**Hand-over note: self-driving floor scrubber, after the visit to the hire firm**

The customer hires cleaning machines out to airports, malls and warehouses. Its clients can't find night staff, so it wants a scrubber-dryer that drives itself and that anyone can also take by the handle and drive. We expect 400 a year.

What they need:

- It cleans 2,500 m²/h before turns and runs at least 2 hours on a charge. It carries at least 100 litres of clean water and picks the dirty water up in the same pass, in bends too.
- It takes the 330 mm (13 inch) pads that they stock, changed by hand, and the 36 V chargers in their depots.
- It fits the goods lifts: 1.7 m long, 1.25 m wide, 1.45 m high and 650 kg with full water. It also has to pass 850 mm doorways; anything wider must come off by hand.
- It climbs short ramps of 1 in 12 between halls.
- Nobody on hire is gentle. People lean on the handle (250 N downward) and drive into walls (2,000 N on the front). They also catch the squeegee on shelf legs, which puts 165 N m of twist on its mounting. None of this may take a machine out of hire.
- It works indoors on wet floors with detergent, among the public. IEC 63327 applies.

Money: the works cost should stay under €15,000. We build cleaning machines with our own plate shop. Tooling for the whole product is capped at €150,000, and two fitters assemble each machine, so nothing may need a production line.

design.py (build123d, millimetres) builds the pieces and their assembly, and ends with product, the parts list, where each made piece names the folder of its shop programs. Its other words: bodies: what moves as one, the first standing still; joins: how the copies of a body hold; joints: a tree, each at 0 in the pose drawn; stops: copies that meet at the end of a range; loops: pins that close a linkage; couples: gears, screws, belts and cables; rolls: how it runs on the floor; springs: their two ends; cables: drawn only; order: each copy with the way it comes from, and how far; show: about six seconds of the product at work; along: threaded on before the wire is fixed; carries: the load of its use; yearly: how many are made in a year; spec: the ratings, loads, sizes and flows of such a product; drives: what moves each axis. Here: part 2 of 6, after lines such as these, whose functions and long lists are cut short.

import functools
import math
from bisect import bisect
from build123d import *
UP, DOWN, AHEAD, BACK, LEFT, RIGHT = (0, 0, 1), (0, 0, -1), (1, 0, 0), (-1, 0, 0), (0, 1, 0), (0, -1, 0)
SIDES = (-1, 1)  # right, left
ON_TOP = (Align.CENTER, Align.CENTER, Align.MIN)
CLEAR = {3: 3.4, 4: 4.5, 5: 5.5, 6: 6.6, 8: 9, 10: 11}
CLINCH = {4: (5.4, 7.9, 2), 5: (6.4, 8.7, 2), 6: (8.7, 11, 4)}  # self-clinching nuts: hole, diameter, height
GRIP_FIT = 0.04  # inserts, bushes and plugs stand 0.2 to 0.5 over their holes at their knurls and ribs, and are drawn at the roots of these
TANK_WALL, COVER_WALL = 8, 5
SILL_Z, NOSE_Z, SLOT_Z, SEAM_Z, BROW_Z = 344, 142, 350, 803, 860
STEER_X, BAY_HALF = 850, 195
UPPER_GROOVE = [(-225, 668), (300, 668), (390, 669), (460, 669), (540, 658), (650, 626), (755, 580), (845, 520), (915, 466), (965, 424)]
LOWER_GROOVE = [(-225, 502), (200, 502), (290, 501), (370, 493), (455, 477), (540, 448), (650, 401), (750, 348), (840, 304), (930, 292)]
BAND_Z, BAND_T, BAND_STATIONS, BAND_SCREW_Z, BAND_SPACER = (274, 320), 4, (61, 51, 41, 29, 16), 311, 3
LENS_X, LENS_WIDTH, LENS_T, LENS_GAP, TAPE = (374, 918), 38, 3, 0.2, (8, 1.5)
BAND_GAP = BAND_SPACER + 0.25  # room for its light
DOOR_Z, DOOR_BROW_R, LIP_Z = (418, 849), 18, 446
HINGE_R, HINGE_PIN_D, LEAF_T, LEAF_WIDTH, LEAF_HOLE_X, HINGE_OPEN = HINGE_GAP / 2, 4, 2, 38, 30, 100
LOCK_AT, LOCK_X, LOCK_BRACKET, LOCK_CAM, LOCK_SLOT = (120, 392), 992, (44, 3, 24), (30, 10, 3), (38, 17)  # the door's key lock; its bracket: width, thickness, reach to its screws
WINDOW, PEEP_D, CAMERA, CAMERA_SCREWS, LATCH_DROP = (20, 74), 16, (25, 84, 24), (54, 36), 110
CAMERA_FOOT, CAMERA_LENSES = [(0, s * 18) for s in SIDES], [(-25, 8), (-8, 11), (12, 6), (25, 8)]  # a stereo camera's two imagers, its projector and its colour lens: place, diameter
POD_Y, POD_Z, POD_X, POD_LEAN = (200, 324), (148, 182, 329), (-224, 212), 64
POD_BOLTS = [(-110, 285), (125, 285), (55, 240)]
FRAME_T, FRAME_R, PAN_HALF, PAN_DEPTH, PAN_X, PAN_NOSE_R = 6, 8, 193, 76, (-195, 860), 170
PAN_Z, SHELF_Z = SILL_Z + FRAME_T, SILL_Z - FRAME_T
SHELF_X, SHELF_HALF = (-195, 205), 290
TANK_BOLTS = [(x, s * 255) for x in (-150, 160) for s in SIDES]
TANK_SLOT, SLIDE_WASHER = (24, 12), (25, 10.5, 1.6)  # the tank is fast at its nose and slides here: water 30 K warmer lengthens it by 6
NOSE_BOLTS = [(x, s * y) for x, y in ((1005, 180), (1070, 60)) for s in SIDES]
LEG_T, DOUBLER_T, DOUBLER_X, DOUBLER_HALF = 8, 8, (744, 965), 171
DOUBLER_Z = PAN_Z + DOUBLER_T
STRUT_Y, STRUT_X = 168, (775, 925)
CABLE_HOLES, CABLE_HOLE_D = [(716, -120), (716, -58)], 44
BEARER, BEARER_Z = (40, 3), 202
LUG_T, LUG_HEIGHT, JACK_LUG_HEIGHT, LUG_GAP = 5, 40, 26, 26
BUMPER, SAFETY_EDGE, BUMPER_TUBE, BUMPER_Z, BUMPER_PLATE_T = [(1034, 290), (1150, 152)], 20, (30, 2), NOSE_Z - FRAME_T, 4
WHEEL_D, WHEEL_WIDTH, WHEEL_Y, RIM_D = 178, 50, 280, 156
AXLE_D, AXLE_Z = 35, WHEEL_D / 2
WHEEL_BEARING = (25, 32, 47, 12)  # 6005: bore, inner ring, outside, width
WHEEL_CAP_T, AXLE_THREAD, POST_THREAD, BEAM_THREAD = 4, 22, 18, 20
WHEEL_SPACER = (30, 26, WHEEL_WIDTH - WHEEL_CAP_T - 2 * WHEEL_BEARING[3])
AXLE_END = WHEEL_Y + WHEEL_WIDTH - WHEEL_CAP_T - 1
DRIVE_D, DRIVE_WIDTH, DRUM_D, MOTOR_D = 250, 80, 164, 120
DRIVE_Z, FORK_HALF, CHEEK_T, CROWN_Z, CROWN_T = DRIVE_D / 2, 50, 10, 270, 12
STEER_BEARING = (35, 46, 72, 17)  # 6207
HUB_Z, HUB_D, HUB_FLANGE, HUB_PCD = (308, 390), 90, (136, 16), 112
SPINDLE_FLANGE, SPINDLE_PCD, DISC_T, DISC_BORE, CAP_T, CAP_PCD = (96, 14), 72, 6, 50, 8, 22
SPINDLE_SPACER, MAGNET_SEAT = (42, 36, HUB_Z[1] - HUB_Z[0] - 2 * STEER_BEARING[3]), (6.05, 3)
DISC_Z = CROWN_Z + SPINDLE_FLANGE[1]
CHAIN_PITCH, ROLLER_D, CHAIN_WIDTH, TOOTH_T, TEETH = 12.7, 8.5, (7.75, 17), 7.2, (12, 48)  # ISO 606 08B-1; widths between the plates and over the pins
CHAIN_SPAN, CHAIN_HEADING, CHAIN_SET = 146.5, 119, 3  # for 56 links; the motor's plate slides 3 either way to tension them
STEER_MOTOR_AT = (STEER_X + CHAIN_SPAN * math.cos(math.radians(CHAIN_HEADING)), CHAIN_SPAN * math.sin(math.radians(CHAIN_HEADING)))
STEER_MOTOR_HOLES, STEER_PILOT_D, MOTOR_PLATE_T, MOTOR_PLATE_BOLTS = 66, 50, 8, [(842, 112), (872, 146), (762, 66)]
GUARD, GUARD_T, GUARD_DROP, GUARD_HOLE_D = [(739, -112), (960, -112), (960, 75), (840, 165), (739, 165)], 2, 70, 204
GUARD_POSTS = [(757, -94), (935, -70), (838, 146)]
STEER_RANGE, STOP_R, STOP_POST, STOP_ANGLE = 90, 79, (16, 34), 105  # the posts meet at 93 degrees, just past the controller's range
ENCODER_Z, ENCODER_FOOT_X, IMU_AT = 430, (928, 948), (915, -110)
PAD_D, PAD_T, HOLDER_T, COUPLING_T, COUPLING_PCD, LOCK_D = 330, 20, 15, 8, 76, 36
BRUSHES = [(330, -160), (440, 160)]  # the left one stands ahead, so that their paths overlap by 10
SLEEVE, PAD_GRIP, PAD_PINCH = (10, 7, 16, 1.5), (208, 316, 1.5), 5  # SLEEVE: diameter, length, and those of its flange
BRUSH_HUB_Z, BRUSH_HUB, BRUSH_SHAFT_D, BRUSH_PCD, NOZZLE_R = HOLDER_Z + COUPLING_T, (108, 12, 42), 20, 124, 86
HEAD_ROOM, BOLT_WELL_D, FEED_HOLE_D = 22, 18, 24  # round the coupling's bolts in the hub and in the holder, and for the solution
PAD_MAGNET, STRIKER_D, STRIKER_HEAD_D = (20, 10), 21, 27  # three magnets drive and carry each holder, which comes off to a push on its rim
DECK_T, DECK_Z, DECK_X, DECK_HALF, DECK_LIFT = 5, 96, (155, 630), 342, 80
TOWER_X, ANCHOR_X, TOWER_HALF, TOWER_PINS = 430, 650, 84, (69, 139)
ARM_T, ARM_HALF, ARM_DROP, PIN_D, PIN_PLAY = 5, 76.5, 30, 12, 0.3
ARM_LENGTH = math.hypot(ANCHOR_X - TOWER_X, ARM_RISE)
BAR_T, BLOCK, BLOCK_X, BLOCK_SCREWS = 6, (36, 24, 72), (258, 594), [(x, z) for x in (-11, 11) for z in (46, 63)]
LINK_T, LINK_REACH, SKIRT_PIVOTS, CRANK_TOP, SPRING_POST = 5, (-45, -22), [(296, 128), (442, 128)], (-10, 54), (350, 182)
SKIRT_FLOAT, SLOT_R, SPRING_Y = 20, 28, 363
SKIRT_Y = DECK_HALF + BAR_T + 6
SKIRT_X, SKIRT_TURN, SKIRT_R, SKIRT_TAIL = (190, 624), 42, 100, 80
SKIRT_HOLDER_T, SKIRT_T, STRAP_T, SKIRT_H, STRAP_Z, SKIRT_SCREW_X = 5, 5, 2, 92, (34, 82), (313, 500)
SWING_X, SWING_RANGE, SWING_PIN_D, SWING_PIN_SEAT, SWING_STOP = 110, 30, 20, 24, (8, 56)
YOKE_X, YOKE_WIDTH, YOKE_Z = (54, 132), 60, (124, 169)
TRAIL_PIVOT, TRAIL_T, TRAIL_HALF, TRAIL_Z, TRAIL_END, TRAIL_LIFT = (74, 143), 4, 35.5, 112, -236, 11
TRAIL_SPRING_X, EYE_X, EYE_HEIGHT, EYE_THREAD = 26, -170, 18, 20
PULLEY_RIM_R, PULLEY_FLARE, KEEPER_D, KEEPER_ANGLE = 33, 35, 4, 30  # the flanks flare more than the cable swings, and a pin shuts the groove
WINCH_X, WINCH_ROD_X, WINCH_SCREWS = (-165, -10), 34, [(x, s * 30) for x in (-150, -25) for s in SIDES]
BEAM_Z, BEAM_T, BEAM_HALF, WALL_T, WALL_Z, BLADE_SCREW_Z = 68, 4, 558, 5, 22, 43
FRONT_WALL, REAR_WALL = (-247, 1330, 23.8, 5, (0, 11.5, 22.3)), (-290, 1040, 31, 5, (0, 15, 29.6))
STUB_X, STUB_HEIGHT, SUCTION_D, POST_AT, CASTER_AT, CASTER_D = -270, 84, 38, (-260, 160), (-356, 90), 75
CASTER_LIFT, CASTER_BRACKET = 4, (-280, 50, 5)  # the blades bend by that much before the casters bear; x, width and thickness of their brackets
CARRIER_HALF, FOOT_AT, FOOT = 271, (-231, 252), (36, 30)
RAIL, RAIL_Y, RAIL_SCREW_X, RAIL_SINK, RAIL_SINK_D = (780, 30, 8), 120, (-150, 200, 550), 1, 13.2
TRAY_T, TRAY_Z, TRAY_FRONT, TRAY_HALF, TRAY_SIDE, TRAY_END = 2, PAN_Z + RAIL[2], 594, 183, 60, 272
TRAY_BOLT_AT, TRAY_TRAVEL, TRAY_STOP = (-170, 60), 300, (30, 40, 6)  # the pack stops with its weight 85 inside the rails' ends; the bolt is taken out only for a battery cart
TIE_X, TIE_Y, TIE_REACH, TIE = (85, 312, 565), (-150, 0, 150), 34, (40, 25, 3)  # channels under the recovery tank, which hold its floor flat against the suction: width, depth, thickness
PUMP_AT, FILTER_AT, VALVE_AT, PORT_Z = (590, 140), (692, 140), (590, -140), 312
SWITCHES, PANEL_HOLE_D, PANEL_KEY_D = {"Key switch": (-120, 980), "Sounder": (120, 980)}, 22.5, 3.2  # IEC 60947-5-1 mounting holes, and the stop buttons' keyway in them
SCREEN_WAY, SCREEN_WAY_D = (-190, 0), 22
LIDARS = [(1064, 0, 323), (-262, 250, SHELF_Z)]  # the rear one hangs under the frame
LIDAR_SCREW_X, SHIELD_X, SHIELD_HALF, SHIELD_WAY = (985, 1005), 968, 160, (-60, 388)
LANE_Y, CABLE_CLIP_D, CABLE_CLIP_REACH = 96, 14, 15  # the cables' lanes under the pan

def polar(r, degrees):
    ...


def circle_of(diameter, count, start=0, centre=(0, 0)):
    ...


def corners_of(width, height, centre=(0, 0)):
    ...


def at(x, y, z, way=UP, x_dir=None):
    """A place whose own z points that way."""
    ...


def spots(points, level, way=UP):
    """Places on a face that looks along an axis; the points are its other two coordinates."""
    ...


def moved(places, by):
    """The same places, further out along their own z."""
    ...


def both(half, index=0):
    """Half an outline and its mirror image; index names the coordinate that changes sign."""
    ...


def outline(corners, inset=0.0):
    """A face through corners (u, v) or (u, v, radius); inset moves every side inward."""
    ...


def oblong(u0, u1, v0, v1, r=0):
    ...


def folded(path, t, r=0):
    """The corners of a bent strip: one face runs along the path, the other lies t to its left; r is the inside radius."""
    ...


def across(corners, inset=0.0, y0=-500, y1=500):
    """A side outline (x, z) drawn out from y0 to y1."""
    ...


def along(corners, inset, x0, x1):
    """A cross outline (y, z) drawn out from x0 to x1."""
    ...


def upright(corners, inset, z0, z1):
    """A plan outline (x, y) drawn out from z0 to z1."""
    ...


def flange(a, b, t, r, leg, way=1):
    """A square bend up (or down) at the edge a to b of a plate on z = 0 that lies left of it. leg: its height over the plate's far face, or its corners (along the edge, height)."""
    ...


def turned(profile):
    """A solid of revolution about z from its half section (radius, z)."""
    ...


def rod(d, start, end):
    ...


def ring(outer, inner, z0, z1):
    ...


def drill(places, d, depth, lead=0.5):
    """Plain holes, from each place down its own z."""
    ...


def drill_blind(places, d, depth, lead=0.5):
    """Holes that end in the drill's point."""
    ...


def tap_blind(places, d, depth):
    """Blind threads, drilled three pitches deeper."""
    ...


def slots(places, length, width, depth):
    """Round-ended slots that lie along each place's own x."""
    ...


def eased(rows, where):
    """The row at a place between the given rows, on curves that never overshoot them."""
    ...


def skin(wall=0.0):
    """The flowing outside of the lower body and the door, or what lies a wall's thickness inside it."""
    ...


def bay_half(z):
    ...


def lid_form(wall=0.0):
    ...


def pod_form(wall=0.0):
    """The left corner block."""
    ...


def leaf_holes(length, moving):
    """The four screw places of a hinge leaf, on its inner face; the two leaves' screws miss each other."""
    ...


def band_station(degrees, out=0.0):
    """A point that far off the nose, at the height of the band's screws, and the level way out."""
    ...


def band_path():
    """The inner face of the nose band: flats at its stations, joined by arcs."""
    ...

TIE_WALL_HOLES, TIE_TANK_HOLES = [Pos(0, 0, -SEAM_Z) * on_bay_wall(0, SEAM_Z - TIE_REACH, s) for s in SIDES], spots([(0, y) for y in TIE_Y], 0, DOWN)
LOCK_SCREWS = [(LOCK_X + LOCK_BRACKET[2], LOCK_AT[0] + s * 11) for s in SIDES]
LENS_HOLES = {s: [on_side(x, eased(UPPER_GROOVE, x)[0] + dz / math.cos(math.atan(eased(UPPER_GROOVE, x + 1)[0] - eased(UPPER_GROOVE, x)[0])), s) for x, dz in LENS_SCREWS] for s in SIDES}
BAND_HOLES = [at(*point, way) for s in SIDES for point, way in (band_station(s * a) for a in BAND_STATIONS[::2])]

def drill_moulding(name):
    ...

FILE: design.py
def make_lid():
    with BuildPart() as part:
        add(lid_form())
        add(lid_form(COVER_WALL), mode=Mode.SUBTRACT)
        drill_moulding("Lid")
    return part.part


def make_left_pod():
    with BuildPart() as part:
        add(pod_form())
        add(pod_form(COVER_WALL), mode=Mode.SUBTRACT)
        drill_moulding("Left pod")
    return part.part


def make_right_pod():
    with BuildPart() as part:
        add(mirror(make_left_pod(), Plane.XZ, mode=Mode.PRIVATE))
    return part.part


def light_prism(width, x0, x1):
    """A round-ended stripe along the upper groove, drawn out through the left side."""
    line = Edge.make_spline([(x, eased(UPPER_GROOVE, x)[0]) for x in (x0 + (x1 - x0) * k / 12 for k in range(13))])
    rims = [[line @ (k / 12) + (line % (k / 12)).cross(Vector(0, 0, s * width / 2)) for k in range(13)] for s in SIDES]
    ends = [Edge.make_three_point_arc(rims[0][k], line @ t + (line % t) * (way * width / 2), rims[1][k]) for k, t, way in ((0, 0, -1), (-1, 1, 1))]
    return Solid.extrude(Plane.XZ.offset(-200) * Face(Wire([*map(Edge.make_spline, rims), *ends])), (0, 130, 0))


def lens_form():
    with BuildPart() as form:
        add(light_prism(LENS_WIDTH, LENS_X[0] + LENS_WIDTH / 2, LENS_X[1] - LENS_WIDTH / 2))
        add(skin(-LENS_GAP - LENS_T), mode=Mode.INTERSECT)
        add(skin(-LENS_GAP), mode=Mode.SUBTRACT)
    return form.part


@functools.cache
def make_left_lens():
    with BuildPart() as part:
        add(lens_form())
        drill(moved(LENS_HOLES[1], LENS_GAP + LENS_T), CLEAR[3], 4)
    return part.part


def make_right_lens():
    with BuildPart() as part:
        add(mirror(make_left_lens(), Plane.XZ, mode=Mode.PRIVATE))
    return part.part


@functools.cache
def make_left_light_tape():
    with BuildPart() as part:
        add(light_prism(TAPE[0], LENS_X[0] + 14, LENS_X[1] - 14))
        add(skin(-LENS_GAP + 0.05), mode=Mode.INTERSECT)
        add(skin(TAPE[1] - LENS_GAP), mode=Mode.SUBTRACT)
    return part.part


def make_right_light_tape():
    with BuildPart() as part:
        add(mirror(make_left_light_tape(), Plane.XZ, mode=Mode.PRIVATE))
    return part.part


def make_nose_band():
    with BuildPart() as part:
        add(upright(folded(band_path(), BAND_T), 0, *BAND_Z))
        drill(moved(BAND_HOLES, BAND_GAP + BAND_T), CLEAR[3], BAND_T + 1)
    return part.part


def make_nose_light_tape():
    path, z = band_path(), LOWER_GROOVE[-1][1]
    inner = [path[1][:2], *((x, y, r - TAPE[1]) for x, y, r in path[2:-2]), path[-2][:2]]
    inner[0], inner[-1] = [tuple(band_station(s * BAND_STATIONS[1], BAND_GAP)[0])[:2] for s in (1, -1)]
    with BuildPart() as part:
        add(upright(folded(inner, -TAPE[1]), 0, z - TAPE[0] / 2, z + TAPE[0] / 2))
    return part.part


def make_hinge_leaf(length, moving):
    """One leaf of a continuous stop hinge; the pin lies along z."""
    way, count = 1 if moving else -1, 2 * round(length / 50) + 1
    step = length / count
    with BuildPart() as part:
        add(upright(oblong(HINGE_R + 0.3, LEAF_WIDTH, way * (HINGE_R - LEAF_T), way * HINGE_R), 0, -length / 2, length / 2))
        for k in range(moving, count, 2):
            z0, z1 = k * step - length / 2 + 0.15, (k + 1) * step - length / 2 - 0.15
            add([rod(2 * HINGE_R, (0, 0, z0), (0, 0, z1)), upright(oblong(0, HINGE_R + 1, way * (HINGE_R - LEAF_T), way * HINGE_R), 0, z0, z1)])
            if not moving:  # the lug that ends the opening
                add(Rot(0, 0, HINGE_OPEN) * upright([(0, 0), (3, 0), (3, HINGE_R), (5.5, HINGE_R), (5.5, HINGE_R + 1.2), (0, HINGE_R + 1.2)], 0, z0, z1))
        drill([at(0, 0, length / 2)], HINGE_PIN_D + 0.1 * moving, length + 1)
        drill(leaf_holes(length, moving), CLEAR[5], LEAF_T)
    return part.part


def make_head_latch():  # the tab under the chin; bolts hold the head and the tab catches nothing
    with BuildPart() as part:
        add(upright(oblong(-15, 15, -4.5, 4.5, 3), 0, 0, 3))
        drill([at(0, 0, 3)], CLEAR[3], 3)
    return part.part


def make_tank_tie():
    """A channel across the battery bay; its tabs lie on the bay's drafted walls."""
    (wide, deep, t), low = TIE, -TIE_REACH - 14
    web, end = wide / 2 - 2 * t, BAY_HALF - 8
    with BuildPart() as part:
        add(along(folded(both([(bay_half(SEAM_Z + low), low), (bay_half(SEAM_Z), 0)]), t, t), 0, -web, web))
        add([Pos(0, 0, -t) * solid for s in SIDES for solid in flange((s * web, -s * end), (s * web, s * end), t, t, deep, -1)])
        drill(moved(TIE_WALL_HOLES + TIE_TANK_HOLES, t), CLEAR[6], t + 0.5)
    return part.part


def make_lock_bracket():
    (wide, t, reach), (y, z) = LOCK_BRACKET, LOCK_AT
    with BuildPart() as part:
        add(across(folded([(LOCK_X + reach + 10, DOOR_Z[0]), (LOCK_X, DOOR_Z[0]), (LOCK_X, z - 20)], t, t), 0, y - wide / 2, y + wide / 2))
        drill(spots(LOCK_SCREWS, DOOR_Z[0]), CLEAR[5], t)
        drill(spots([LOCK_AT], LOCK_X + t, AHEAD), PANEL_HOLE_D, t)
    return part.part


def make_camera_bracket():
    half, depth = CAMERA[0] / 2 + 3, CAMERA[2]
    with BuildPart() as part:
        add(across(folded([(half + 22, 0), (half, 0), (half, -depth), (-half, -depth), (-half, 0), (-half - 22, 0)], 3, 3), 0, -28, 28))
        drill(spots(corners_of(*CAMERA_SCREWS), 0), CLINCH[4][0], 3)
        drill(spots(CAMERA_FOOT, -depth), CLEAR[3], 3)
    return part.part


# ================================================================ frame
STEER_MOTOR_SCREWS = corners_of(STEER_MOTOR_HOLES, STEER_MOTOR_HOLES, STEER_MOTOR_AT)
HUB_BOLTS = circle_of(HUB_PCD, 6, 30, (STEER_X, 0))
FIXED_STOPS = [(STEER_X + polar(STOP_R, STOP_ANGLE)[0], s * polar(STOP_R, STOP_ANGLE)[1]) for s in SIDES]
RAIL_SCREWS = [(x, s * RAIL_Y) for s in SIDES for x in RAIL_SCREW_X]
PUMP_SCREWS = corners_of(60, 62, PUMP_AT)
FILTER_SCREWS, VALVE_SCREWS = [(FILTER_AT[0] + 18, FILTER_AT[1] + s * 28) for s in SIDES], [(VALVE_AT[0], VALVE_AT[1] + s * 30) for s in SIDES]
PLUG_SCREWS = [(TRAY_FRONT + 76, s * 38) for s in SIDES]
IMU_SCREWS = corners_of(40, 28, IMU_AT)[::3]
LIDAR_BASE = [(0, s * 16) for s in SIDES]
PAN_CLIPS = [at(x, y, SILL_Z, DOWN, (0, -math.copysign(1, y), 0)) for x, y in (*((x, CABLE_CLIP_REACH - LANE_Y) for x in (470, 240, -20)), (470, LANE_Y - CABLE_CLIP_REACH - 12))]
FORK_CLIP = at(-50, FORK_HALF + CHEEK_T, 243, LEFT, UP)


def steering_holes(level, depth):
    """What passes through both the pan and its doubler."""
    drill([at(STEER_X, 0, level)], HUB_D + 0.5, depth)
    drill(spots(HUB_BOLTS, level), CLEAR[10], depth)
    drill(spots([STEER_MOTOR_AT], level), STEER_PILOT_D + 2 * CHAIN_SET + 1, depth)
    drill(spots(FIXED_STOPS, level), CLEAR[8], depth)


def make_frame_pan():
    with BuildPart() as part:
        add(along(folded([(-PAN_HALF, PAN_DEPTH), (-PAN_HALF, 0), (PAN_HALF, 0), (PAN_HALF, PAN_DEPTH)], FRAME_T, FRAME_R), 0, *PAN_X))
        add(upright(both([(PAN_X[1] - 10, PAN_NOSE_R), (PAN_X[1] + PAN_NOSE_R - 10, PAN_NOSE_R, PAN_NOSE_R - 10)], 1), 0, 0, FRAME_T))
        steering_holes(FRAME_T, FRAME_T)
        drill(spots(CABLE_HOLES, FRAME_T), CABLE_HOLE_D, FRAME_T)
        slots(spots([(x, 0) for x in (280, 540)], FRAME_T), 130, 90, FRAME_T)
        drill(spots(RAIL_SCREWS + PUMP_SCREWS + FILTER_SCREWS + VALVE_SCREWS + PLUG_SCREWS + [(x, 0) for x in LIDAR_SCREW_X], FRAME_T), 5, FRAME_T)
        drill(spots([tuple(p.position)[:2] for p in PAN_CLIPS], FRAME_T), 5, FRAME_T)
        drill(spots(GUARD_POSTS, FRAME_T), 6, FRAME_T)
        drill(spots([TRAY_BOLT_AT], FRAME_T), 8, FRAME_T)
        drill(spots(MOTOR_PLATE_BOLTS, FRAME_T), CLEAR[8], FRAME_T)
    return part.part


def make_doubler():
    with BuildPart() as part:
        add(upright(both([(DOUBLER_X[0], DOUBLER_HALF, 5), (PAN_X[1], DOUBLER_HALF), (DOUBLER_X[1], 110, 20)], 1), 0, 0, DOUBLER_T))
        steering_holes(DOUBLER_T, DOUBLER_T)
        drill(spots(MOTOR_PLATE_BOLTS, DOUBLER_T), 8, DOUBLER_T)
        drill(spots(GUARD_POSTS, DOUBLER_T), CLEAR[8], DOUBLER_T)
        drill(spots([(x, 0) for x in ENCODER_FOOT_X] + IMU_SCREWS, DOUBLER_T), 5, DOUBLER_T)
    return part.part


def make_tank_shelf():
    (x0, x1), (lx, ly, _) = SHELF_X, LIDARS[1]
    with BuildPart() as part:
        add(upright([(x0, -SHELF_HALF, 15), (x1, -SHELF_HALF, 15), (x1, SHELF_HALF, 15), (lx - 36, SHELF_HALF, 15), (lx - 36, ly - 40, 15), (x0, ly - 40, 15)], 0, 0, FRAME_T))
        for s in SIDES:
            add(upright(oblong(-120, 130, s * 65, s * 150, 20), 0, 0, FRAME_T), mode=Mode.SUBTRACT)
        slots(spots(TANK_BOLTS, FRAME_T), *TANK_SLOT, FRAME_T)
        drill(spots([TRAY_BOLT_AT], FRAME_T), CLEAR[8], FRAME_T)
        drill(spots([(lx + u, ly + v) for u, v in LIDAR_BASE], FRAME_T), CLEAR[4], FRAME_T)
        drill(spots(WINCH_SCREWS, FRAME_T), 5, FRAME_T)
    return part.part


def make_axle_leg():
    with BuildPart() as part:
        add(across([(-150, SHELF_Z), (-135, 250, 30), (-36, AXLE_Z - 34, 34), (40, AXLE_Z - 34, 34), (140, 168, 20), (140, 230, 30), (165, 270, 30), (165, SHELF_Z)], 0, 0, LEG_T))
        drill(spots([(0, AXLE_Z)], LEG_T, LEFT), AXLE_D + 0.3, LEG_T)
        drill(spots(POD_BOLTS, LEG_T, LEFT), CLEAR[8], LEG_T)
    return part.part


def axle_profile():
    journal, shoulder = WHEEL_BEARING[0] / 2 - 0.01, WHEEL_BEARING[1] / 2 - 1
    half = [(0, AXLE_END), (journal - 1, AXLE_END), (journal, AXLE_END - 1), (journal, WHEEL_Y), (shoulder, WHEEL_Y), (shoulder, WHEEL_Y - 6), (AXLE_D / 2, WHEEL_Y - 10)]
    return both(half, 1)


def make_rear_axle():
    with BuildPart() as part:
        add(turned(axle_profile()))
        tap_blind([at(0, 0, AXLE_END), at(0, 0, -AXLE_END, DOWN)], 10, AXLE_THREAD)
    return part.part


def tube(side, wall, length):
    """Square tube along y."""
    section = oblong(-side / 2, side / 2, -side / 2, side / 2, 2 * wall)
    return across(section, 0, -length / 2, length / 2) - across(section, wall, -length, length)


def make_swing_bearer():
    with BuildPart() as part:
        add(tube(*BEARER, 2 * (POD_Y[0] - LEG_T)))
        drill([at(0, 0, BEARER[0] / 2)], SWING_PIN_SEAT + 0.2, BEARER[0])
    return part.part


def make_swing_stop():
    """A gusset between the axle and its leg; the squeegee's arm swings against its inner edge."""
    (t, high), (c, s) = SWING_STOP, polar(1, SWING_RANGE)
    inner, outer = (TRAIL_HALF + (SWING_X + t / 2) * s) / c, POD_Y[0] - LEG_T
    with BuildPart() as part:
        add(along([(inner, 0), (outer, 0), (outer, high), (inner, high, 4)], 0, -t / 2, t / 2))
    return part.part


def swing_pin_profile():
    r, z0, z1, z2 = SWING_PIN_D / 2 - 0.03, YOKE_Z[0] - 1.2, YOKE_Z[1] + 1, BEARER_Z - BEARER[0] / 2
    seat, top = SWING_PIN_SEAT / 2, z2 + BEARER[0] + 6
    return [(0, z0), (r - 1, z0), (r, z0 + 1), (r, z1), (15, z1), (15, z2), (seat, z2), (seat, top - 1), (seat - 1, top), (0, top)]


def make_swing_pin():
    with BuildPart() as part:
        add(turned(swing_pin_profile()))
        tap_blind([at(0, 0, YOKE_Z[0] - 1.2, DOWN)], 8, POST_THREAD)
    return part.part


def make_link_tower():
    """Carries the two pins of the lift arms: one stands on the deck, one hangs under the frame."""
    top = TOWER_PINS[1] + 18
    with BuildPart() as part:
        add(along(folded([(-TOWER_HALF, top), (-TOWER_HALF, 0), (TOWER_HALF, 0), (TOWER_HALF, top)], FRAME_T, FRAME_R), 0, -32, 32))
        add(across(both([(32, -1), (32, 45), (18, top, 17)])), mode=Mode.INTERSECT)
        drill(spots([(0, z) for z in TOWER_PINS], TOWER_HALF, LEFT), PIN_D + 0.3, 2 * TOWER_HALF)
    return part.part


KEEPER_AT = polar(PULLEY_RIM_R + 1 + KEEPER_D / 2, KEEPER_ANGLE)  # ahead of the pulley's pin, and under it


def make_lug():
    """Carries the pulley, and the pin that keeps the cable in its groove."""
    x, z = KEEPER_AT[0], LUG_HEIGHT + KEEPER_AT[1]
    with BuildPart() as part:
        add(across([(-20, 0), (20, 0), (x + 12, z + 11, 8), (-14, LUG_HEIGHT + 12, 13)], 0, -LUG_T / 2, LUG_T / 2))
        drill([at(0, LUG_T / 2, LUG_HEIGHT, LEFT)], 10.3, LUG_T)
        drill([at(x, LUG_T / 2, z, LEFT)], KEEPER_D, LUG_T)
    return part.part


def make_jack_lug():
    with BuildPart() as part:
        add(across(both([(20, 0), (14, JACK_LUG_HEIGHT + 14, 13)]), 0, -LUG_T / 2, LUG_T / 2))
        drill([at(0, LUG_T / 2, JACK_LUG_HEIGHT, LEFT)], 10.3, LUG_T)
    return part.part


def make_nose_strut():
    (x0, x1) = STRUT_X
    with BuildPart() as part:
        add(across([(x0, NOSE_Z), (x1, NOSE_Z), (x1, NOSE_Z + 40, 20), (PAN_X[1], SILL_Z), (x0 - 10, SILL_Z)], 0, 0, FRAME_T))
    return part.part


def make_nose_plate():
    well = STRUT_Y - 6
    with BuildPart() as part:
        add(upright(both([(STRUT_X[0] - 10, 205, 10), (1020, 205, 30), (1092, 80, 40)], 1), 0, 0, FRAME_T))
        add(upright(both([(700, well), (STEER_X + well, well, well)], 1), 0, 0, FRAME_T), mode=Mode.SUBTRACT)
        drill(spots(NOSE_BOLTS, FRAME_T), CLEAR[8], FRAME_T)
    return part.part


BUMPER_TURN = math.degrees(math.atan2(BUMPER[1][0] - BUMPER[0][0], BUMPER[0][1] - BUMPER[1][1]))
BUMPER_MITRE = BUMPER_TUBE[0] / 2 * math.tan(math.radians(BUMPER_TURN / 2))
BUMPER_FACE = [corner[:2] for corner in folded(both(BUMPER, 1), -SAFETY_EDGE)[:5:-1]]  # of the tubes, behind the safety edge
BUMPER_LENGTHS = (2 * (BUMPER_FACE[1][1] - BUMPER_MITRE), math.dist(*BUMPER_FACE) - BUMPER_MITRE)  # on the tubes' centre lines
BUMPER_CORNERS = [at(BUMPER_FACE[1][0] - BUMPER_TUBE[0] / 2, s * BUMPER_LENGTHS[0] / 2, BUMPER_Z - BUMPER_TUBE[0] / 2, (0, 0, s), (*polar(1, s * BUMPER_TURN), 0)) for s in SIDES]


def make_bumper_bar():
    with BuildPart() as part:
        add(tube(*BUMPER_TUBE, BUMPER_LENGTHS[0] + 40))
        for s in SIDES:
            split(bisect_by=Plane((0, s * BUMPER_LENGTHS[0] / 2, 0), z_dir=(*polar(1, s * (90 + BUMPER_TURN / 2)), 0)), keep=Keep.BOTTOM)
    return part.part


def make_bumper_corner():
    with BuildPart() as part:
        add(Pos(0, BUMPER_LENGTHS[1] / 2 - 10) * tube(*BUMPER_TUBE, BUMPER_LENGTHS[1] + 20))
        split(bisect_by=Plane((0, 0, 0), z_dir=(*polar(1, 90 - BUMPER_TURN / 2), 0)))
    return part.part


def make_bumper_plate():
    (x0, y0), (x1, y1), (c, s), side = *BUMPER_FACE, polar(BUMPER_TUBE[0], BUMPER_TURN), BUMPER_TUBE[0]
    with BuildPart() as part:
        add(upright(both([(990, 150), (990, 205, 10), (x0 - c, y0 - s), (x1 - side, y1 - 2 * BUMPER_MITRE)], 1), 0, 0, BUMPER_PLATE_T))
        drill([at(STEER_X, 0, BUMPER_PLATE_T)], 2 * STRUT_Y, BUMPER_PLATE_T)
        drill(spots(NOSE_BOLTS, BUMPER_PLATE_T), CLEAR[8], BUMPER_PLATE_T)
    return part.part


# ================================================================ wheels and steering
def wheel_hub_profile():
    (_, _, outside, width), r, seat = WHEEL_BEARING, RIM_D / 2, WHEEL_WIDTH - WHEEL_CAP_T - WHEEL_BEARING[3]
    return [(outside / 2 + 0.5, 0), (r - 1, 0), (r, 1), (r, WHEEL_WIDTH - 1), (r - 1, WHEEL_WIDTH), (outside / 2 + 0.5, WHEEL_WIDTH), (outside / 2, WHEEL_WIDTH - 0.5),
            (outside / 2, seat), (outside / 2 - 3, seat), (outside / 2 - 3, width), (outside / 2, width), (outside / 2, 0.5)]


def make_wheel_hub():
    with BuildPart() as part:
        add(turned(wheel_hub_profile()))
    return part.part


def make_tyre():
    with BuildPart() as part:
        add(turned([(RIM_D / 2, 1), (WHEEL_D / 2, 1, 5), (WHEEL_D / 2, WHEEL_WIDTH - 1, 5), (RIM_D / 2, WHEEL_WIDTH - 1)]))
    return part.part


def make_wheel_spacer():
    with BuildPart() as part:
        add(ring(*WHEEL_SPACER[:2], 0, WHEEL_SPACER[2]))
    return part.part


def wheel_cap_profile():
    r, hole = WHEEL_BEARING[2] / 2 - 0.5, CLEAR[10] / 2
    return [(hole, 0), (15.5, 0), (15.5, 1), (r, 1), (r, WHEEL_CAP_T - 0.5), (r - 0.5, WHEEL_CAP_T), (hole, WHEEL_CAP_T)]


def make_wheel_cap():
    with BuildPart() as part:
        add(turned(wheel_cap_profile()))
    return part.part


def steering_hub_profile():
    (z0, z1), (_, _, outside, width), r, rim = HUB_Z, STEER_BEARING, HUB_D / 2, HUB_FLANGE[0] / 2
    seat, under = outside / 2, SILL_Z - HUB_FLANGE[1]
    return [(seat + 1, z0), (r - 1, z0), (r, z0 + 1), (r, under), (rim, under), (rim, SILL_Z), (r, SILL_Z), (r, z1 - 1), (r - 1, z1), (seat + 1, z1), (seat, z1 - 1),
            (seat, z1 - width), (seat - 4, z1 - width), (seat - 4, z0 + width), (seat, z0 + width), (seat, z0 + 1)]


def make_steering_hub():
    with BuildPart() as part:
        add(turned(steering_hub_profile()))
        drill(spots(circle_of(HUB_PCD, 6, 30), SILL_Z), 10, HUB_FLANGE[1])
    return part.part


def spindle_profile():
    r, rim, top = STEER_BEARING[0] / 2, SPINDLE_FLANGE[0] / 2, HUB_Z[1] - 1
    pilot, shoulder = DISC_BORE / 2 - 0.15, STEER_BEARING[1] / 2 - 1
    return [(0, CROWN_Z), (rim - 1, CROWN_Z), (rim, CROWN_Z + 1), (rim, DISC_Z), (pilot, DISC_Z), (pilot, DISC_Z + DISC_T + 1), (shoulder, DISC_Z + DISC_T + 4),
            (shoulder, HUB_Z[0]), (r, HUB_Z[0]), (r, top - 1), (r - 1, top), (0, top)]


def make_spindle():
    with BuildPart() as part:
        add(turned(spindle_profile()))
        drill(spots(circle_of(SPINDLE_PCD, 6), DISC_Z), CLEAR[8], SPINDLE_FLANGE[1])
        tap_blind(spots(circle_of(CAP_PCD, 3), HUB_Z[1] - 1), 6, 14)
    return part.part


def make_spindle_spacer():
    with BuildPart() as part:
        add(ring(*SPINDLE_SPACER[:2], 0, SPINDLE_SPACER[2]))
    return part.part


def spindle_cap_profile():
    r = STEER_BEARING[1] / 2 - 1
    return [(0, 0), (r, 0), (r, CAP_T - 0.5), (r - 0.5, CAP_T), (5, CAP_T), (5, CAP_T + 10), (0, CAP_T + 10)]


def make_spindle_cap():
    with BuildPart() as part:
        add(turned(spindle_cap_profile()))
        drill(spots(circle_of(CAP_PCD, 3), CAP_T), CLEAR[6], CAP_T)
        drill_blind([at(0, 0, CAP_T + 10)], *MAGNET_SEAT)
    return part.part


def pitch_radius(teeth):
    return CHAIN_PITCH / 2 / math.sin(math.pi / teeth)


def sprocket(teeth, t):
    """A chain wheel: a roller seat at each pitch, and straight flanks up to the tips."""
    r, seat, corners = pitch_radius(teeth), ROLLER_D / 2 + 0.1, []
    for k in range(teeth):
        for u, v, round_ in ((2.6, -5.3, 0), (-seat, -3.2, seat - 0.1), (-seat, 3.2, seat - 0.1), (2.6, 5.3, 0)):
            p = Vector(r + u, v).rotate(Axis.Z, 360 * k / teeth)
            corners.append((p.X, p.Y, round_))
    return upright(corners, 0, 0, t)


def make_chain_disc():
    with BuildPart() as part:
        add(sprocket(TEETH[1], DISC_T))
        drill([at(0, 0, DISC_T)], DISC_BORE, DISC_T)
        drill(spots(circle_of(SPINDLE_PCD, 6) + [(STOP_R, 0)], DISC_T), CLEAR[8], DISC_T)
    return part.part

def make_motor_plate():
    (x, y), way = STEER_MOTOR_AT, (*polar(1, CHAIN_HEADING), 0)
    rim = [(-42, -78, 8), (-2, -78, 8), (14, -42, 8), (50, -40, 8), (78, -30, 8), (108, 8, 8), (108, 34, 8), (42, 42), (-42, 42, 8)]
    with BuildPart() as part:
        add(Pos(x, y) * upright(rim, 0, 0, MOTOR_PLATE_T))
        drill([at(x, y, MOTOR_PLATE_T)], STEER_PILOT_D + 0.4, MOTOR_PLATE_T)
        drill(spots(STEER_MOTOR_SCREWS, MOTOR_PLATE_T), 6, MOTOR_PLATE_T)
        slots([at(*bolt, MOTOR_PLATE_T, UP, way) for bolt in MOTOR_PLATE_BOLTS], CLEAR[8] + 2 * CHAIN_SET, CLEAR[8], MOTOR_PLATE_T)
    return part.part


def make_chain_guard():
    """A tray round the chain, just under the disc. With its three bolts out it drops onto the wheel and bares the chain."""
    rim = [corner.center() for corner in outline(GUARD, 2 * GUARD_T).vertices()]
    sides = [(a + (b - a).normalized() * 2, b - (b - a).normalized() * 2) for a, b in zip(rim, rim[1:] + rim[:1])]
    with BuildPart() as part:
        add(upright([(p.X, p.Y) for side in sides for p in side], 0, 0, GUARD_T))
        for a, b in sides:
            add(flange((a.X, a.Y), (b.X, b.Y), GUARD_T, GUARD_T, GUARD_DROP - 1))
        drill([at(STEER_X, 0, GUARD_T)], GUARD_HOLE_D, GUARD_T)
        drill(spots(GUARD_POSTS, GUARD_T), CLEAR[6], GUARD_T)
    return part.part


def stop_post_profile():
    r, h = STOP_POST[0] / 2, STOP_POST[1]
    return [(0, 0), (r - 0.5, 0), (r, 0.5), (r, h - 1), (r - 1, h), (0, h)]


def make_stop_post():
    with BuildPart() as part:
        add(turned(stop_post_profile()))
        tap_blind([at(0, 0, 0, DOWN)], 8, POST_THREAD)
    return part.part


MOTOR_SCREWS = [(u, DRIVE_Z + v) for u, v in (polar(74, a) for a in (0, 60, 120, 180))]
STUB_SCREWS = circle_of(36, 3, 90, (0, DRIVE_Z))


def make_fork_crown():
    """Round, so that it shuts the chain guard's hole against fingers."""
    with BuildPart() as part:
        Cylinder(GUARD_HOLE_D / 2 - 3, CROWN_T, align=ON_TOP)
        drill(spots(circle_of(SPINDLE_PCD, 6), CROWN_T), 8, CROWN_T)
    return part.part


def make_motor_cheek():
    r = MOTOR_D / 2 + 0.5
    with BuildPart() as part:
        add(across(both([(52, CROWN_Z - CROWN_T), (92, DRIVE_Z + 60, 40), (92, DRIVE_Z - 22, 10)]), 0, 0, CHEEK_T))
        add(across(both([(r, 0), (r, DRIVE_Z + r, r)]), 0, 0, CHEEK_T), mode=Mode.SUBTRACT)
        drill(spots(MOTOR_SCREWS, CHEEK_T, LEFT), CLEAR[8], CHEEK_T)
        drill([Pos(0, -FORK_HALF) * FORK_CLIP], 5, CHEEK_T)
    return part.part


def make_stub_cheek():
    with BuildPart() as part:
        add(across(both([(52, CROWN_Z - CROWN_T), (38, DRIVE_Z - 38, 34)]), 0, 0, CHEEK_T))
        drill(spots(STUB_SCREWS, CHEEK_T, LEFT), CLEAR[10], CHEEK_T)
    return part.part


def make_encoder_bracket():
    foot, riser = ENCODER_FOOT_X[1] + 10 - STEER_X, ENCODER_FOOT_X[0] - 22 - STEER_X
    with BuildPart() as part:
        add(across(folded([(foot, DOUBLER_Z), (riser, DOUBLER_Z), (riser, ENCODER_Z), (-26, ENCODER_Z)], -3, 3), 0, -16, 16))
        drill(spots([(x - STEER_X, 0) for x in ENCODER_FOOT_X], DOUBLER_Z + 3), CLEAR[5], 3)
        drill(spots([(s * 15, 0) for s in SIDES], ENCODER_Z + 3), CLEAR[4], 3)
        drill([at(0, 0, ENCODER_Z + 3)], 10, 3)
    return part.part


def make_lidar_bracket():
    """Its back stands up as the wall that closes the lidar's slot."""
    (x, _, z), drop, top = LIDARS[0], STEER_X + PAN_NOSE_R + 6, DOOR_Z[0] - 3
    with BuildPart() as part:
        add(across(folded([(SHIELD_X, top), (SHIELD_X, PAN_Z), (drop, PAN_Z), (drop, z - 3), (x + 30, z - 3)], 3, 3), 0, -28, 28))
        add(along(oblong(-SHIELD_HALF, SHIELD_HALF, PAN_Z + 10, top, 4), 0, SHIELD_X, SHIELD_X + 3))
        drill(spots([SHIELD_WAY], SHIELD_X + 3, AHEAD), SCREEN_WAY_D, 3)
        slots(spots([LOCK_AT], SHIELD_X + 3, AHEAD), *LOCK_SLOT, 3)  # the door lock's cam turns behind it
        drill(spots([(u, 0) for u in LIDAR_SCREW_X], PAN_Z + 3), CLEAR[5], 3)
        drill(spots([(x + u, v) for u, v in LIDAR_BASE], z), CLEAR[4], 3)
    return part.part


# ================================================================ scrub deck
GEARBOX_SCREWS = circle_of(BRUSH_PCD, 4, 45)
NOZZLES = [(x + NOZZLE_R, y) for x, y in BRUSHES]
BLOCKS = [(x, s * (DECK_HALF - BLOCK[1] / 2)) for s in SIDES for x in BLOCK_X]
HUB_SCREWS, HOLDER_SCREWS = circle_of(COUPLING_PCD, 3), circle_of(COUPLING_PCD, 3, 60)
SKIRT_EYES = [(x + LINK_REACH[0], z + LINK_REACH[1]) for x, z in SKIRT_PIVOTS]
STOP_DOWEL = polar(SLOT_R, 100)  # from the crank's pivot


def make_deck_plate():
    (x0, x1), bend, rear_half = DECK_X, DECK_T + 6, 280
    with BuildPart() as part:
        add(upright(both([(x1 - bend, DECK_HALF), (BLOCK_X[0] - 22, DECK_HALF, 20), (x0 + bend + 8, rear_half + 12), (x0 + bend + 8, rear_half), (x0 + bend, rear_half)], 1), 0, 0, DECK_T))
        add(flange((x1 - bend, -DECK_HALF), (x1 - bend, DECK_HALF), DECK_T, 6, 66, -1))
        add(flange((x0 + bend, rear_half), (x0 + bend, -rear_half), DECK_T, 6, 50, -1))
        drill(spots(BRUSHES, DECK_T), 48.5, DECK_T)
        drill(spots([(x + u, y + v) for x, y in BRUSHES for u, v in GEARBOX_SCREWS], DECK_T), CLEAR[8], DECK_T)
        drill(spots(NOZZLES, DECK_T), CLEAR[10], DECK_T)
        drill(spots(BLOCKS, DECK_T), CLEAR[8], DECK_T)
    return part.part


def make_lift_arm():
    half, (x0, x1), eye = ARM_HALF - ARM_T - 6, (50, ARM_LENGTH - 50), 16
    low, high = ARM_DROP - eye, ARM_DROP + eye
    leg = [(x1 - x0, low), (x1 + eye, low, eye), (x1 + eye, high, eye), (-x0 - eye, high, eye), (-x0 - eye, low, eye), (0, low)]
    with BuildPart() as part:
        add(upright(oblong(x0, x1, -half, half), 0, 0, ARM_T))
        add(flange((x0, -half), (x1, -half), ARM_T, 6, leg))
        add(flange((x1, half), (x0, half), ARM_T, 6, leg))
        drill(spots([(0, ARM_DROP), (ARM_LENGTH, ARM_DROP)], ARM_HALF, LEFT), PIN_D + 2, 2 * ARM_HALF)
    return part.part


PIN_GROOVE = {12: (9, 1.15, 18.5), 10: (8, 1.05, 16)}  # for DIN 6799 clips: groove diameter, width, the clip's outside


def pin_profile(d, grip):
    """A headed pin: the head bears on z = 0, the clip's groove begins at the end of the grip."""
    r, (root, width, _), z = d / 2 - 0.03, PIN_GROOVE[d], -grip - PIN_PLAY
    return [(0, 4), (d * 0.75 - 0.5, 4), (d * 0.75, 3.5), (d * 0.75, 0), (r, 0), (r, z), (root / 2, z), (root / 2, z - width), (r, z - width), (r, z - 3.5), (r - 1, z - 4.5), (0, z - 4.5)]


PINS = {"Arm pin": (PIN_D, 2 * TOWER_HALF), "Lug pin": (10, LUG_GAP + 2 * LUG_T), "Trail pin": (PIN_D, 2 * TRAIL_HALF)}


def arm_pin_profile():
    """Bright bar with a groove at each end."""
    d, grip = PINS["Arm pin"]
    end = [(d / 2 - 0.01 if r > d / 2 - 0.5 else r, z) for r, z in pin_profile(d, grip) if z < 0]
    return [(r, -grip - z) for r, z in reversed(end)] + end


def make_arm_pin():
    with BuildPart() as part:
        add(turned(arm_pin_profile()))
    return part.part


def make_lug_pin():
    with BuildPart() as part:
        add(turned(pin_profile(*PINS["Lug pin"])))
    return part.part


def make_trail_pin():
    with BuildPart() as part:
        add(turned(pin_profile(*PINS["Trail pin"])))
    return part.part


def brush_hub_profile():
    (d, t, h), bore = BRUSH_HUB, BRUSH_SHAFT_D / 2
    return [(bore + 0.5, 0), (d / 2 - 0.5, 0), (d / 2, 0.5), (d / 2, t), (20, t), (20, h - 1), (19, h), (bore + 0.5, h), (bore, h - 0.5), (bore, 0.5)]


KEYWAY = (6, BRUSH_SHAFT_D / 2 + 2.8)  # DIN 6885


def make_brush_hub():
    with BuildPart() as part:
        add(turned(brush_hub_profile()))
        add(upright(oblong(0, KEYWAY[1], -KEYWAY[0] / 2, KEYWAY[0] / 2), 0, 0, BRUSH_HUB[2]), mode=Mode.SUBTRACT)
        drill(spots(HUB_SCREWS, BRUSH_HUB[1]), 6, BRUSH_HUB[1])
        drill(spots(HOLDER_SCREWS, BRUSH_HUB[1]), HEAD_ROOM, BRUSH_HUB[1])
    return part.part


def make_coupling_disc():
    with BuildPart() as part:
        add(ring(BRUSH_HUB[0], LOCK_D + 8, 0, COUPLING_T))
        drill(spots(HUB_SCREWS + HOLDER_SCREWS, COUPLING_T), SLEEVE[0], COUPLING_T)
    return part.part


def make_pad_holder():
    with BuildPart() as part:
        add(ring(PAD_D - 8, LOCK_D, 0, HOLDER_T))
        with Locations(spots(HOLDER_SCREWS, 0, DOWN)):
            CounterSinkHole(STRIKER_D / 2, STRIKER_HEAD_D / 2, counter_sink_angle=90)
        drill(spots(HUB_SCREWS, HOLDER_T), BOLT_WELL_D, HOLDER_T)
        drill(spots(circle_of(2 * NOZZLE_R, 12), HOLDER_T), FEED_HOLE_D, HOLDER_T)
    return part.part


def pad_striker_profile():
    r, head, top = STRIKER_D / 2 + GRIP_FIT, STRIKER_HEAD_D / 2, HOLDER_T - PAD_MAGNET[1]
    return [(0, 0), (head - 0.5, 0), (head - 0.5, 0.5), (r, head - r), (r, top - 0.3), (r - 0.3, top), (0, top)]


def make_pad_striker():
    """It is pressed in from under the holder, so that the magnet draws it into its seat."""
    with BuildPart() as part:
        add(turned(pad_striker_profile()))
    return part.part


def make_thrust_washer():
    with BuildPart() as part:
        add(ring(30, CLEAR[8], 0, 3))
    return part.part


def make_skirt_block():
    (long, wide, high) = BLOCK
    with BuildPart() as part:
        Box(long, wide, high, align=ON_TOP)
        drill([at(0, 0, high)], CLEAR[8], high)
        tap_blind(spots(BLOCK_SCREWS, wide / 2, LEFT), 5, 12)
    return part.part


def make_skirt_bar():
    (x0, x1), top, (px, pz) = (BLOCK_X[0] - 20, BLOCK_X[1] + 20), DECK_Z + BLOCK[2], SKIRT_PIVOTS[1]
    with BuildPart() as part:
        add(across([(x0, 110, 6), (x1, 110, 6), (x1, top, 6), (x1 - 42, top, 6), (x1 - 62, 146, 10), (px + 34, 146, 10), (px + 14, top, 10), (px - 24, top, 10), (px - 44, 146, 10),
                    (SPRING_POST[0] + 28, 146, 10), (SPRING_POST[0] + 10, 194, 12), (x0, 186, 8)], 0, 0, BAR_T))
        add(across([(300, 176, 4), (336, 176, 4), (350, 148, 4), (322, 148, 4)], 0, 0, BAR_T), mode=Mode.SUBTRACT)
        drill(spots([(x + u, DECK_Z + v) for x in BLOCK_X for u, v in BLOCK_SCREWS], BAR_T, LEFT), CLEAR[5], BAR_T)
        drill(spots([*SKIRT_PIVOTS, SPRING_POST], BAR_T, LEFT), 5, BAR_T)
        drill(spots([(px + STOP_DOWEL[0], pz + STOP_DOWEL[1])], BAR_T, LEFT), 4, BAR_T)
    return part.part


def link_arm():
    length, angle = math.hypot(*LINK_REACH), math.degrees(math.atan2(LINK_REACH[1], LINK_REACH[0]))
    return Rot(0, -angle, 0) * across(oblong(-11, length + 11, -11, 11, 11), 0, -LINK_T / 2, LINK_T / 2)


def link_holes():
    drill([at(0, LINK_T / 2, 0, LEFT)], 8.25, LINK_T)
    drill(spots([LINK_REACH], LINK_T / 2, LEFT), 5, LINK_T)


def make_skirt_link():
    with BuildPart() as part:
        add(link_arm())
        link_holes()
    return part.part


def make_skirt_crank():
    with BuildPart() as part:
        add(link_arm())
        add(across([(8, -4), (6, 36, 20), (CRANK_TOP[0] + 9, CRANK_TOP[1] + 10, 8), (CRANK_TOP[0] - 9, CRANK_TOP[1] + 10, 8), (-24, 26, 12), (-8, -2)], 0, -LINK_T / 2, LINK_T / 2))
        link_holes()
        drill(spots([CRANK_TOP], LINK_T / 2, LEFT), 5, LINK_T)
        with BuildSketch(Plane.XZ):  # the dowel in this slot ends the skirt's travel
            with BuildLine():
                arc = CenterArc((0, 0), SLOT_R, 101, SKIRT_FLOAT - 2)
            SlotArc(arc, 5)
        extrude(amount=LINK_T, both=True, mode=Mode.SUBTRACT)
    return part.part


def skirt_path(out):
    """The left skirt in plan, on a face that far outside the holder's inner one."""
    (x0, x1), (c, s) = SKIRT_X, polar(1, SKIRT_TURN)
    knee = (x0 - out * math.tan(math.radians(SKIRT_TURN / 2)), SKIRT_Y + out)
    return [(x1, knee[1]), (*knee, SKIRT_R + out), (x0 - SKIRT_TAIL * c - out * s, SKIRT_Y - SKIRT_TAIL * s + out * c)]


def skirt_holes(out, z, side=1):
    """Two screws on the straight, and a knob on the tail."""
    (c, s), run = polar(1, SKIRT_TURN), SKIRT_TAIL - 20
    return spots([(x, z) for x in SKIRT_SCREW_X], side * (SKIRT_Y + out), (0, side, 0)) + [at(SKIRT_X[0] - run * c - out * s, side * (SKIRT_Y - run * s + out * c), z, (-s, side * c, 0))]


def make_left_skirt_holder():
    with BuildPart() as part:
        add(upright(folded(skirt_path(0), -SKIRT_HOLDER_T), 0, STRAP_Z[0], SKIRT_H))
        for x, z in SKIRT_EYES:
            add(across([(x - 11, SKIRT_H), (x + 18, SKIRT_H), (x + 11, z + 11, 9), (x - 11, z + 11, 10)], 0, SKIRT_Y, SKIRT_Y + SKIRT_HOLDER_T))
        drill(spots(SKIRT_EYES, SKIRT_Y + SKIRT_HOLDER_T, LEFT), 8.25, SKIRT_HOLDER_T)
        drill(skirt_holes(SKIRT_HOLDER_T, SKIRT_H / 2), 5, SKIRT_HOLDER_T)
    return part.part


def make_right_skirt_holder():
    with BuildPart() as part:
        add(mirror(make_left_skirt_holder(), Plane.XZ, mode=Mode.PRIVATE))
    return part.part


def make_skirt():
    """Turned over, it serves on the other side."""
    with BuildPart() as part:
        add(upright(folded(skirt_path(SKIRT_HOLDER_T), -SKIRT_T), 0, 0, SKIRT_H))
        add(across([(0, 0), (SKIRT_X[1] - 16, 0), (SKIRT_X[1], 26), (SKIRT_X[1], SKIRT_H - 26), (SKIRT_X[1] - 16, SKIRT_H), (0, SKIRT_H)]), mode=Mode.INTERSECT)
        drill(skirt_holes(SKIRT_HOLDER_T + SKIRT_T, SKIRT_H / 2), CLEAR[5], SKIRT_T)
    return part.part


def make_skirt_strap():
    out = SKIRT_HOLDER_T + SKIRT_T
    with BuildPart() as part:
        add(upright(folded(skirt_path(out), -STRAP_T), 0, *STRAP_Z))
        for z in (SKIRT_H / 2, sum(STRAP_Z) - SKIRT_H / 2):
            slots(skirt_holes(out + STRAP_T, z)[:2], 22, CLEAR[5], STRAP_T)
            drill(skirt_holes(out + STRAP_T, z)[2:], CLEAR[5], STRAP_T)
    return part.part


def make_coil(outer, wire, length):
    with BuildPart() as part:
        add(ring(outer, outer - 2 * wire, 0, length))
    return part.part


POST_D = 6
SKIRT_SPRING_ENDS = [(SPRING_POST[0] + POST_D / 2, SPRING_POST[1]), (SKIRT_PIVOTS[1][0] + CRANK_TOP[0] - POST_D / 2, SKIRT_PIVOTS[1][1] + CRANK_TOP[1])]
SKIRT_SPRING = (16, 1.6, math.dist(*SKIRT_SPRING_ENDS))  # outside, wire, fitted length
TRAIL_SPRING = (20, 2.5, YOKE_Z[1] - TRAIL_Z - TRAIL_T)


def make_skirt_spring():
    return make_coil(*SKIRT_SPRING)


def make_trail_spring():
    return make_coil(*TRAIL_SPRING)


# ================================================================ squeegee
YOKE_SCREWS = [(YOKE_X[0] + 9, s * 18) for s in SIDES]
CARRIER_Z = TRAIL_Z - TRAIL_T


def make_swing_yoke():
    with BuildPart() as part:
        add(upright(oblong(*YOKE_X, -YOKE_WIDTH / 2, YOKE_WIDTH / 2), 0, *YOKE_Z))
        drill([at(SWING_X, 0, YOKE_Z[1])], SWING_PIN_D + 2, YOKE_Z[1] - YOKE_Z[0])
        drill(spots([TRAIL_PIVOT], YOKE_WIDTH / 2, LEFT), PIN_D + 2, YOKE_WIDTH)
        tap_blind(spots(YOKE_SCREWS, YOKE_Z[1]), 6, 11)
    return part.part


def make_spring_plate():
    with BuildPart() as part:
        add(upright(both([(TRAIL_SPRING_X - 15, 15, 12), (YOKE_X[0], 28, 10), (YOKE_X[0] + 30, 28, 5)], 1), 0, 0, TRAIL_T))
        drill(spots(YOKE_SCREWS, TRAIL_T), CLEAR[6], TRAIL_T)
        drill([at(TRAIL_SPRING_X, 0, TRAIL_T)], CLEAR[8], TRAIL_T)
    return part.part


def make_trail_arm():
    (px, pz), top = TRAIL_PIVOT, TRAIL_PIVOT[1] + 16
    with BuildPart() as part:
        add(along(folded([(-TRAIL_HALF, top), (-TRAIL_HALF, TRAIL_Z), (TRAIL_HALF, TRAIL_Z), (TRAIL_HALF, top)], TRAIL_T, 5), 0, TRAIL_END, px + 16))
        add(across([(TRAIL_END, TRAIL_Z), (px + 16, TRAIL_Z), (px + 16, top, 15), (0, top, 60), (TRAIL_END, TRAIL_Z + 30, 8)]), mode=Mode.INTERSECT)
        drill(spots([TRAIL_PIVOT], TRAIL_HALF, LEFT), PIN_D + 0.3, 2 * TRAIL_HALF)
        drill(spots([(TRAIL_SPRING_X, 0), (EYE_X, 0)], TRAIL_Z + TRAIL_T), CLEAR[8], TRAIL_T)
    return part.part


def make_carrier():
    half, (fx, fy), (px, py) = CARRIER_HALF - TRAIL_T - 5, FOOT_AT, POST_AT
    x0, x1 = fx - 22, fx + 22
    with BuildPart() as part:
        add(upright(both([(EYE_X + 20, 45, 8), (-228, 180, 20), (x1, half - 22), (x1, half), (x0, half), (x0, half - 22), (px - 12, py + 30, 10), (px - 12, 28, 6),
                          (STUB_X + 27, 28, 12)], 1), 0, 0, TRAIL_T))
        add(flange((x1, half), (x0, half), TRAIL_T, 5, 32, -1))
        add(flange((x0, -half), (x1, -half), TRAIL_T, 5, 32, -1))
        slots(spots([(px - 25, s * py) for s in SIDES], TRAIL_T), 50 + CLEAR[10], CLEAR[10], TRAIL_T)  # open, so that the beam breaks away
        drill(spots([(EYE_X, 0)], TRAIL_T), CLEAR[8], TRAIL_T)
        drill(spots([(fx, s * fy) for s in SIDES], TRAIL_T), CLEAR[6], TRAIL_T)
        drill([at(fx, s * CARRIER_HALF, -18, (0, s, 0)) for s in SIDES], CLEAR[6], TRAIL_T)
    return part.part


def make_caster_bracket():
    """It stands on the beam, so that the caster leaves with the beam when that breaks away."""
    x, wide, t = CASTER_BRACKET
    with BuildPart() as part:
        add(across(folded([(x, BEAM_Z), (x, TRAIL_Z), (CASTER_AT[0] - 18, TRAIL_Z)], t, 6), 0, -wide / 2, wide / 2))
        drill([at(CASTER_AT[0], 0, TRAIL_Z)], CLEAR[10], t)
    return part.part


def foot_section():
    half, h = FOOT[1] / 2, CARRIER_Z - BEAM_Z
    return [(-half, 0), (half, 0), (half, h - 4), (half - 4, h), (-half, h)]


def make_pressure_foot():
    h = CARRIER_Z - BEAM_Z
    with BuildPart() as part:
        add(along(foot_section(), 0, -FOOT[0] / 2, FOOT[0] / 2))
        tap_blind([at(0, 0, h), at(0, FOOT[1] / 2, h - 18, LEFT)], 6, 10)
    return part.part


def beam_point(wall, back, degrees):
    """A point that far behind the front face of one of the beam's walls."""
    x, r = wall[:2]
    c, s = polar(r + back, degrees)
    return x + r - c, s


def beam_strip(wall, back, t, z0, z1, more=0.0):
    centre, r, half = wall[0] + wall[1], wall[1] + back, wall[2] + more
    section = Plane.XZ * outline(oblong(r, r + t, z0, z1))
    return Pos(centre, 0) * Rot(0, 0, 180 - half) * Solid.revolve(section, 2 * half, Axis.Z)


def beam_screws(wall):
    """On the strap: ahead of the front wall, behind the rear one."""
    way = 1 if wall is FRONT_WALL else -1
    back = -wall[3] - STRAP_T if way > 0 else WALL_T + wall[3] + STRAP_T
    angles = sorted({s * a for a in wall[4] for s in SIDES})
    return [at(*beam_point(wall, back, a), BLADE_SCREW_Z, (way * polar(1, a)[0], -way * polar(1, a)[1], 0)) for a in angles]
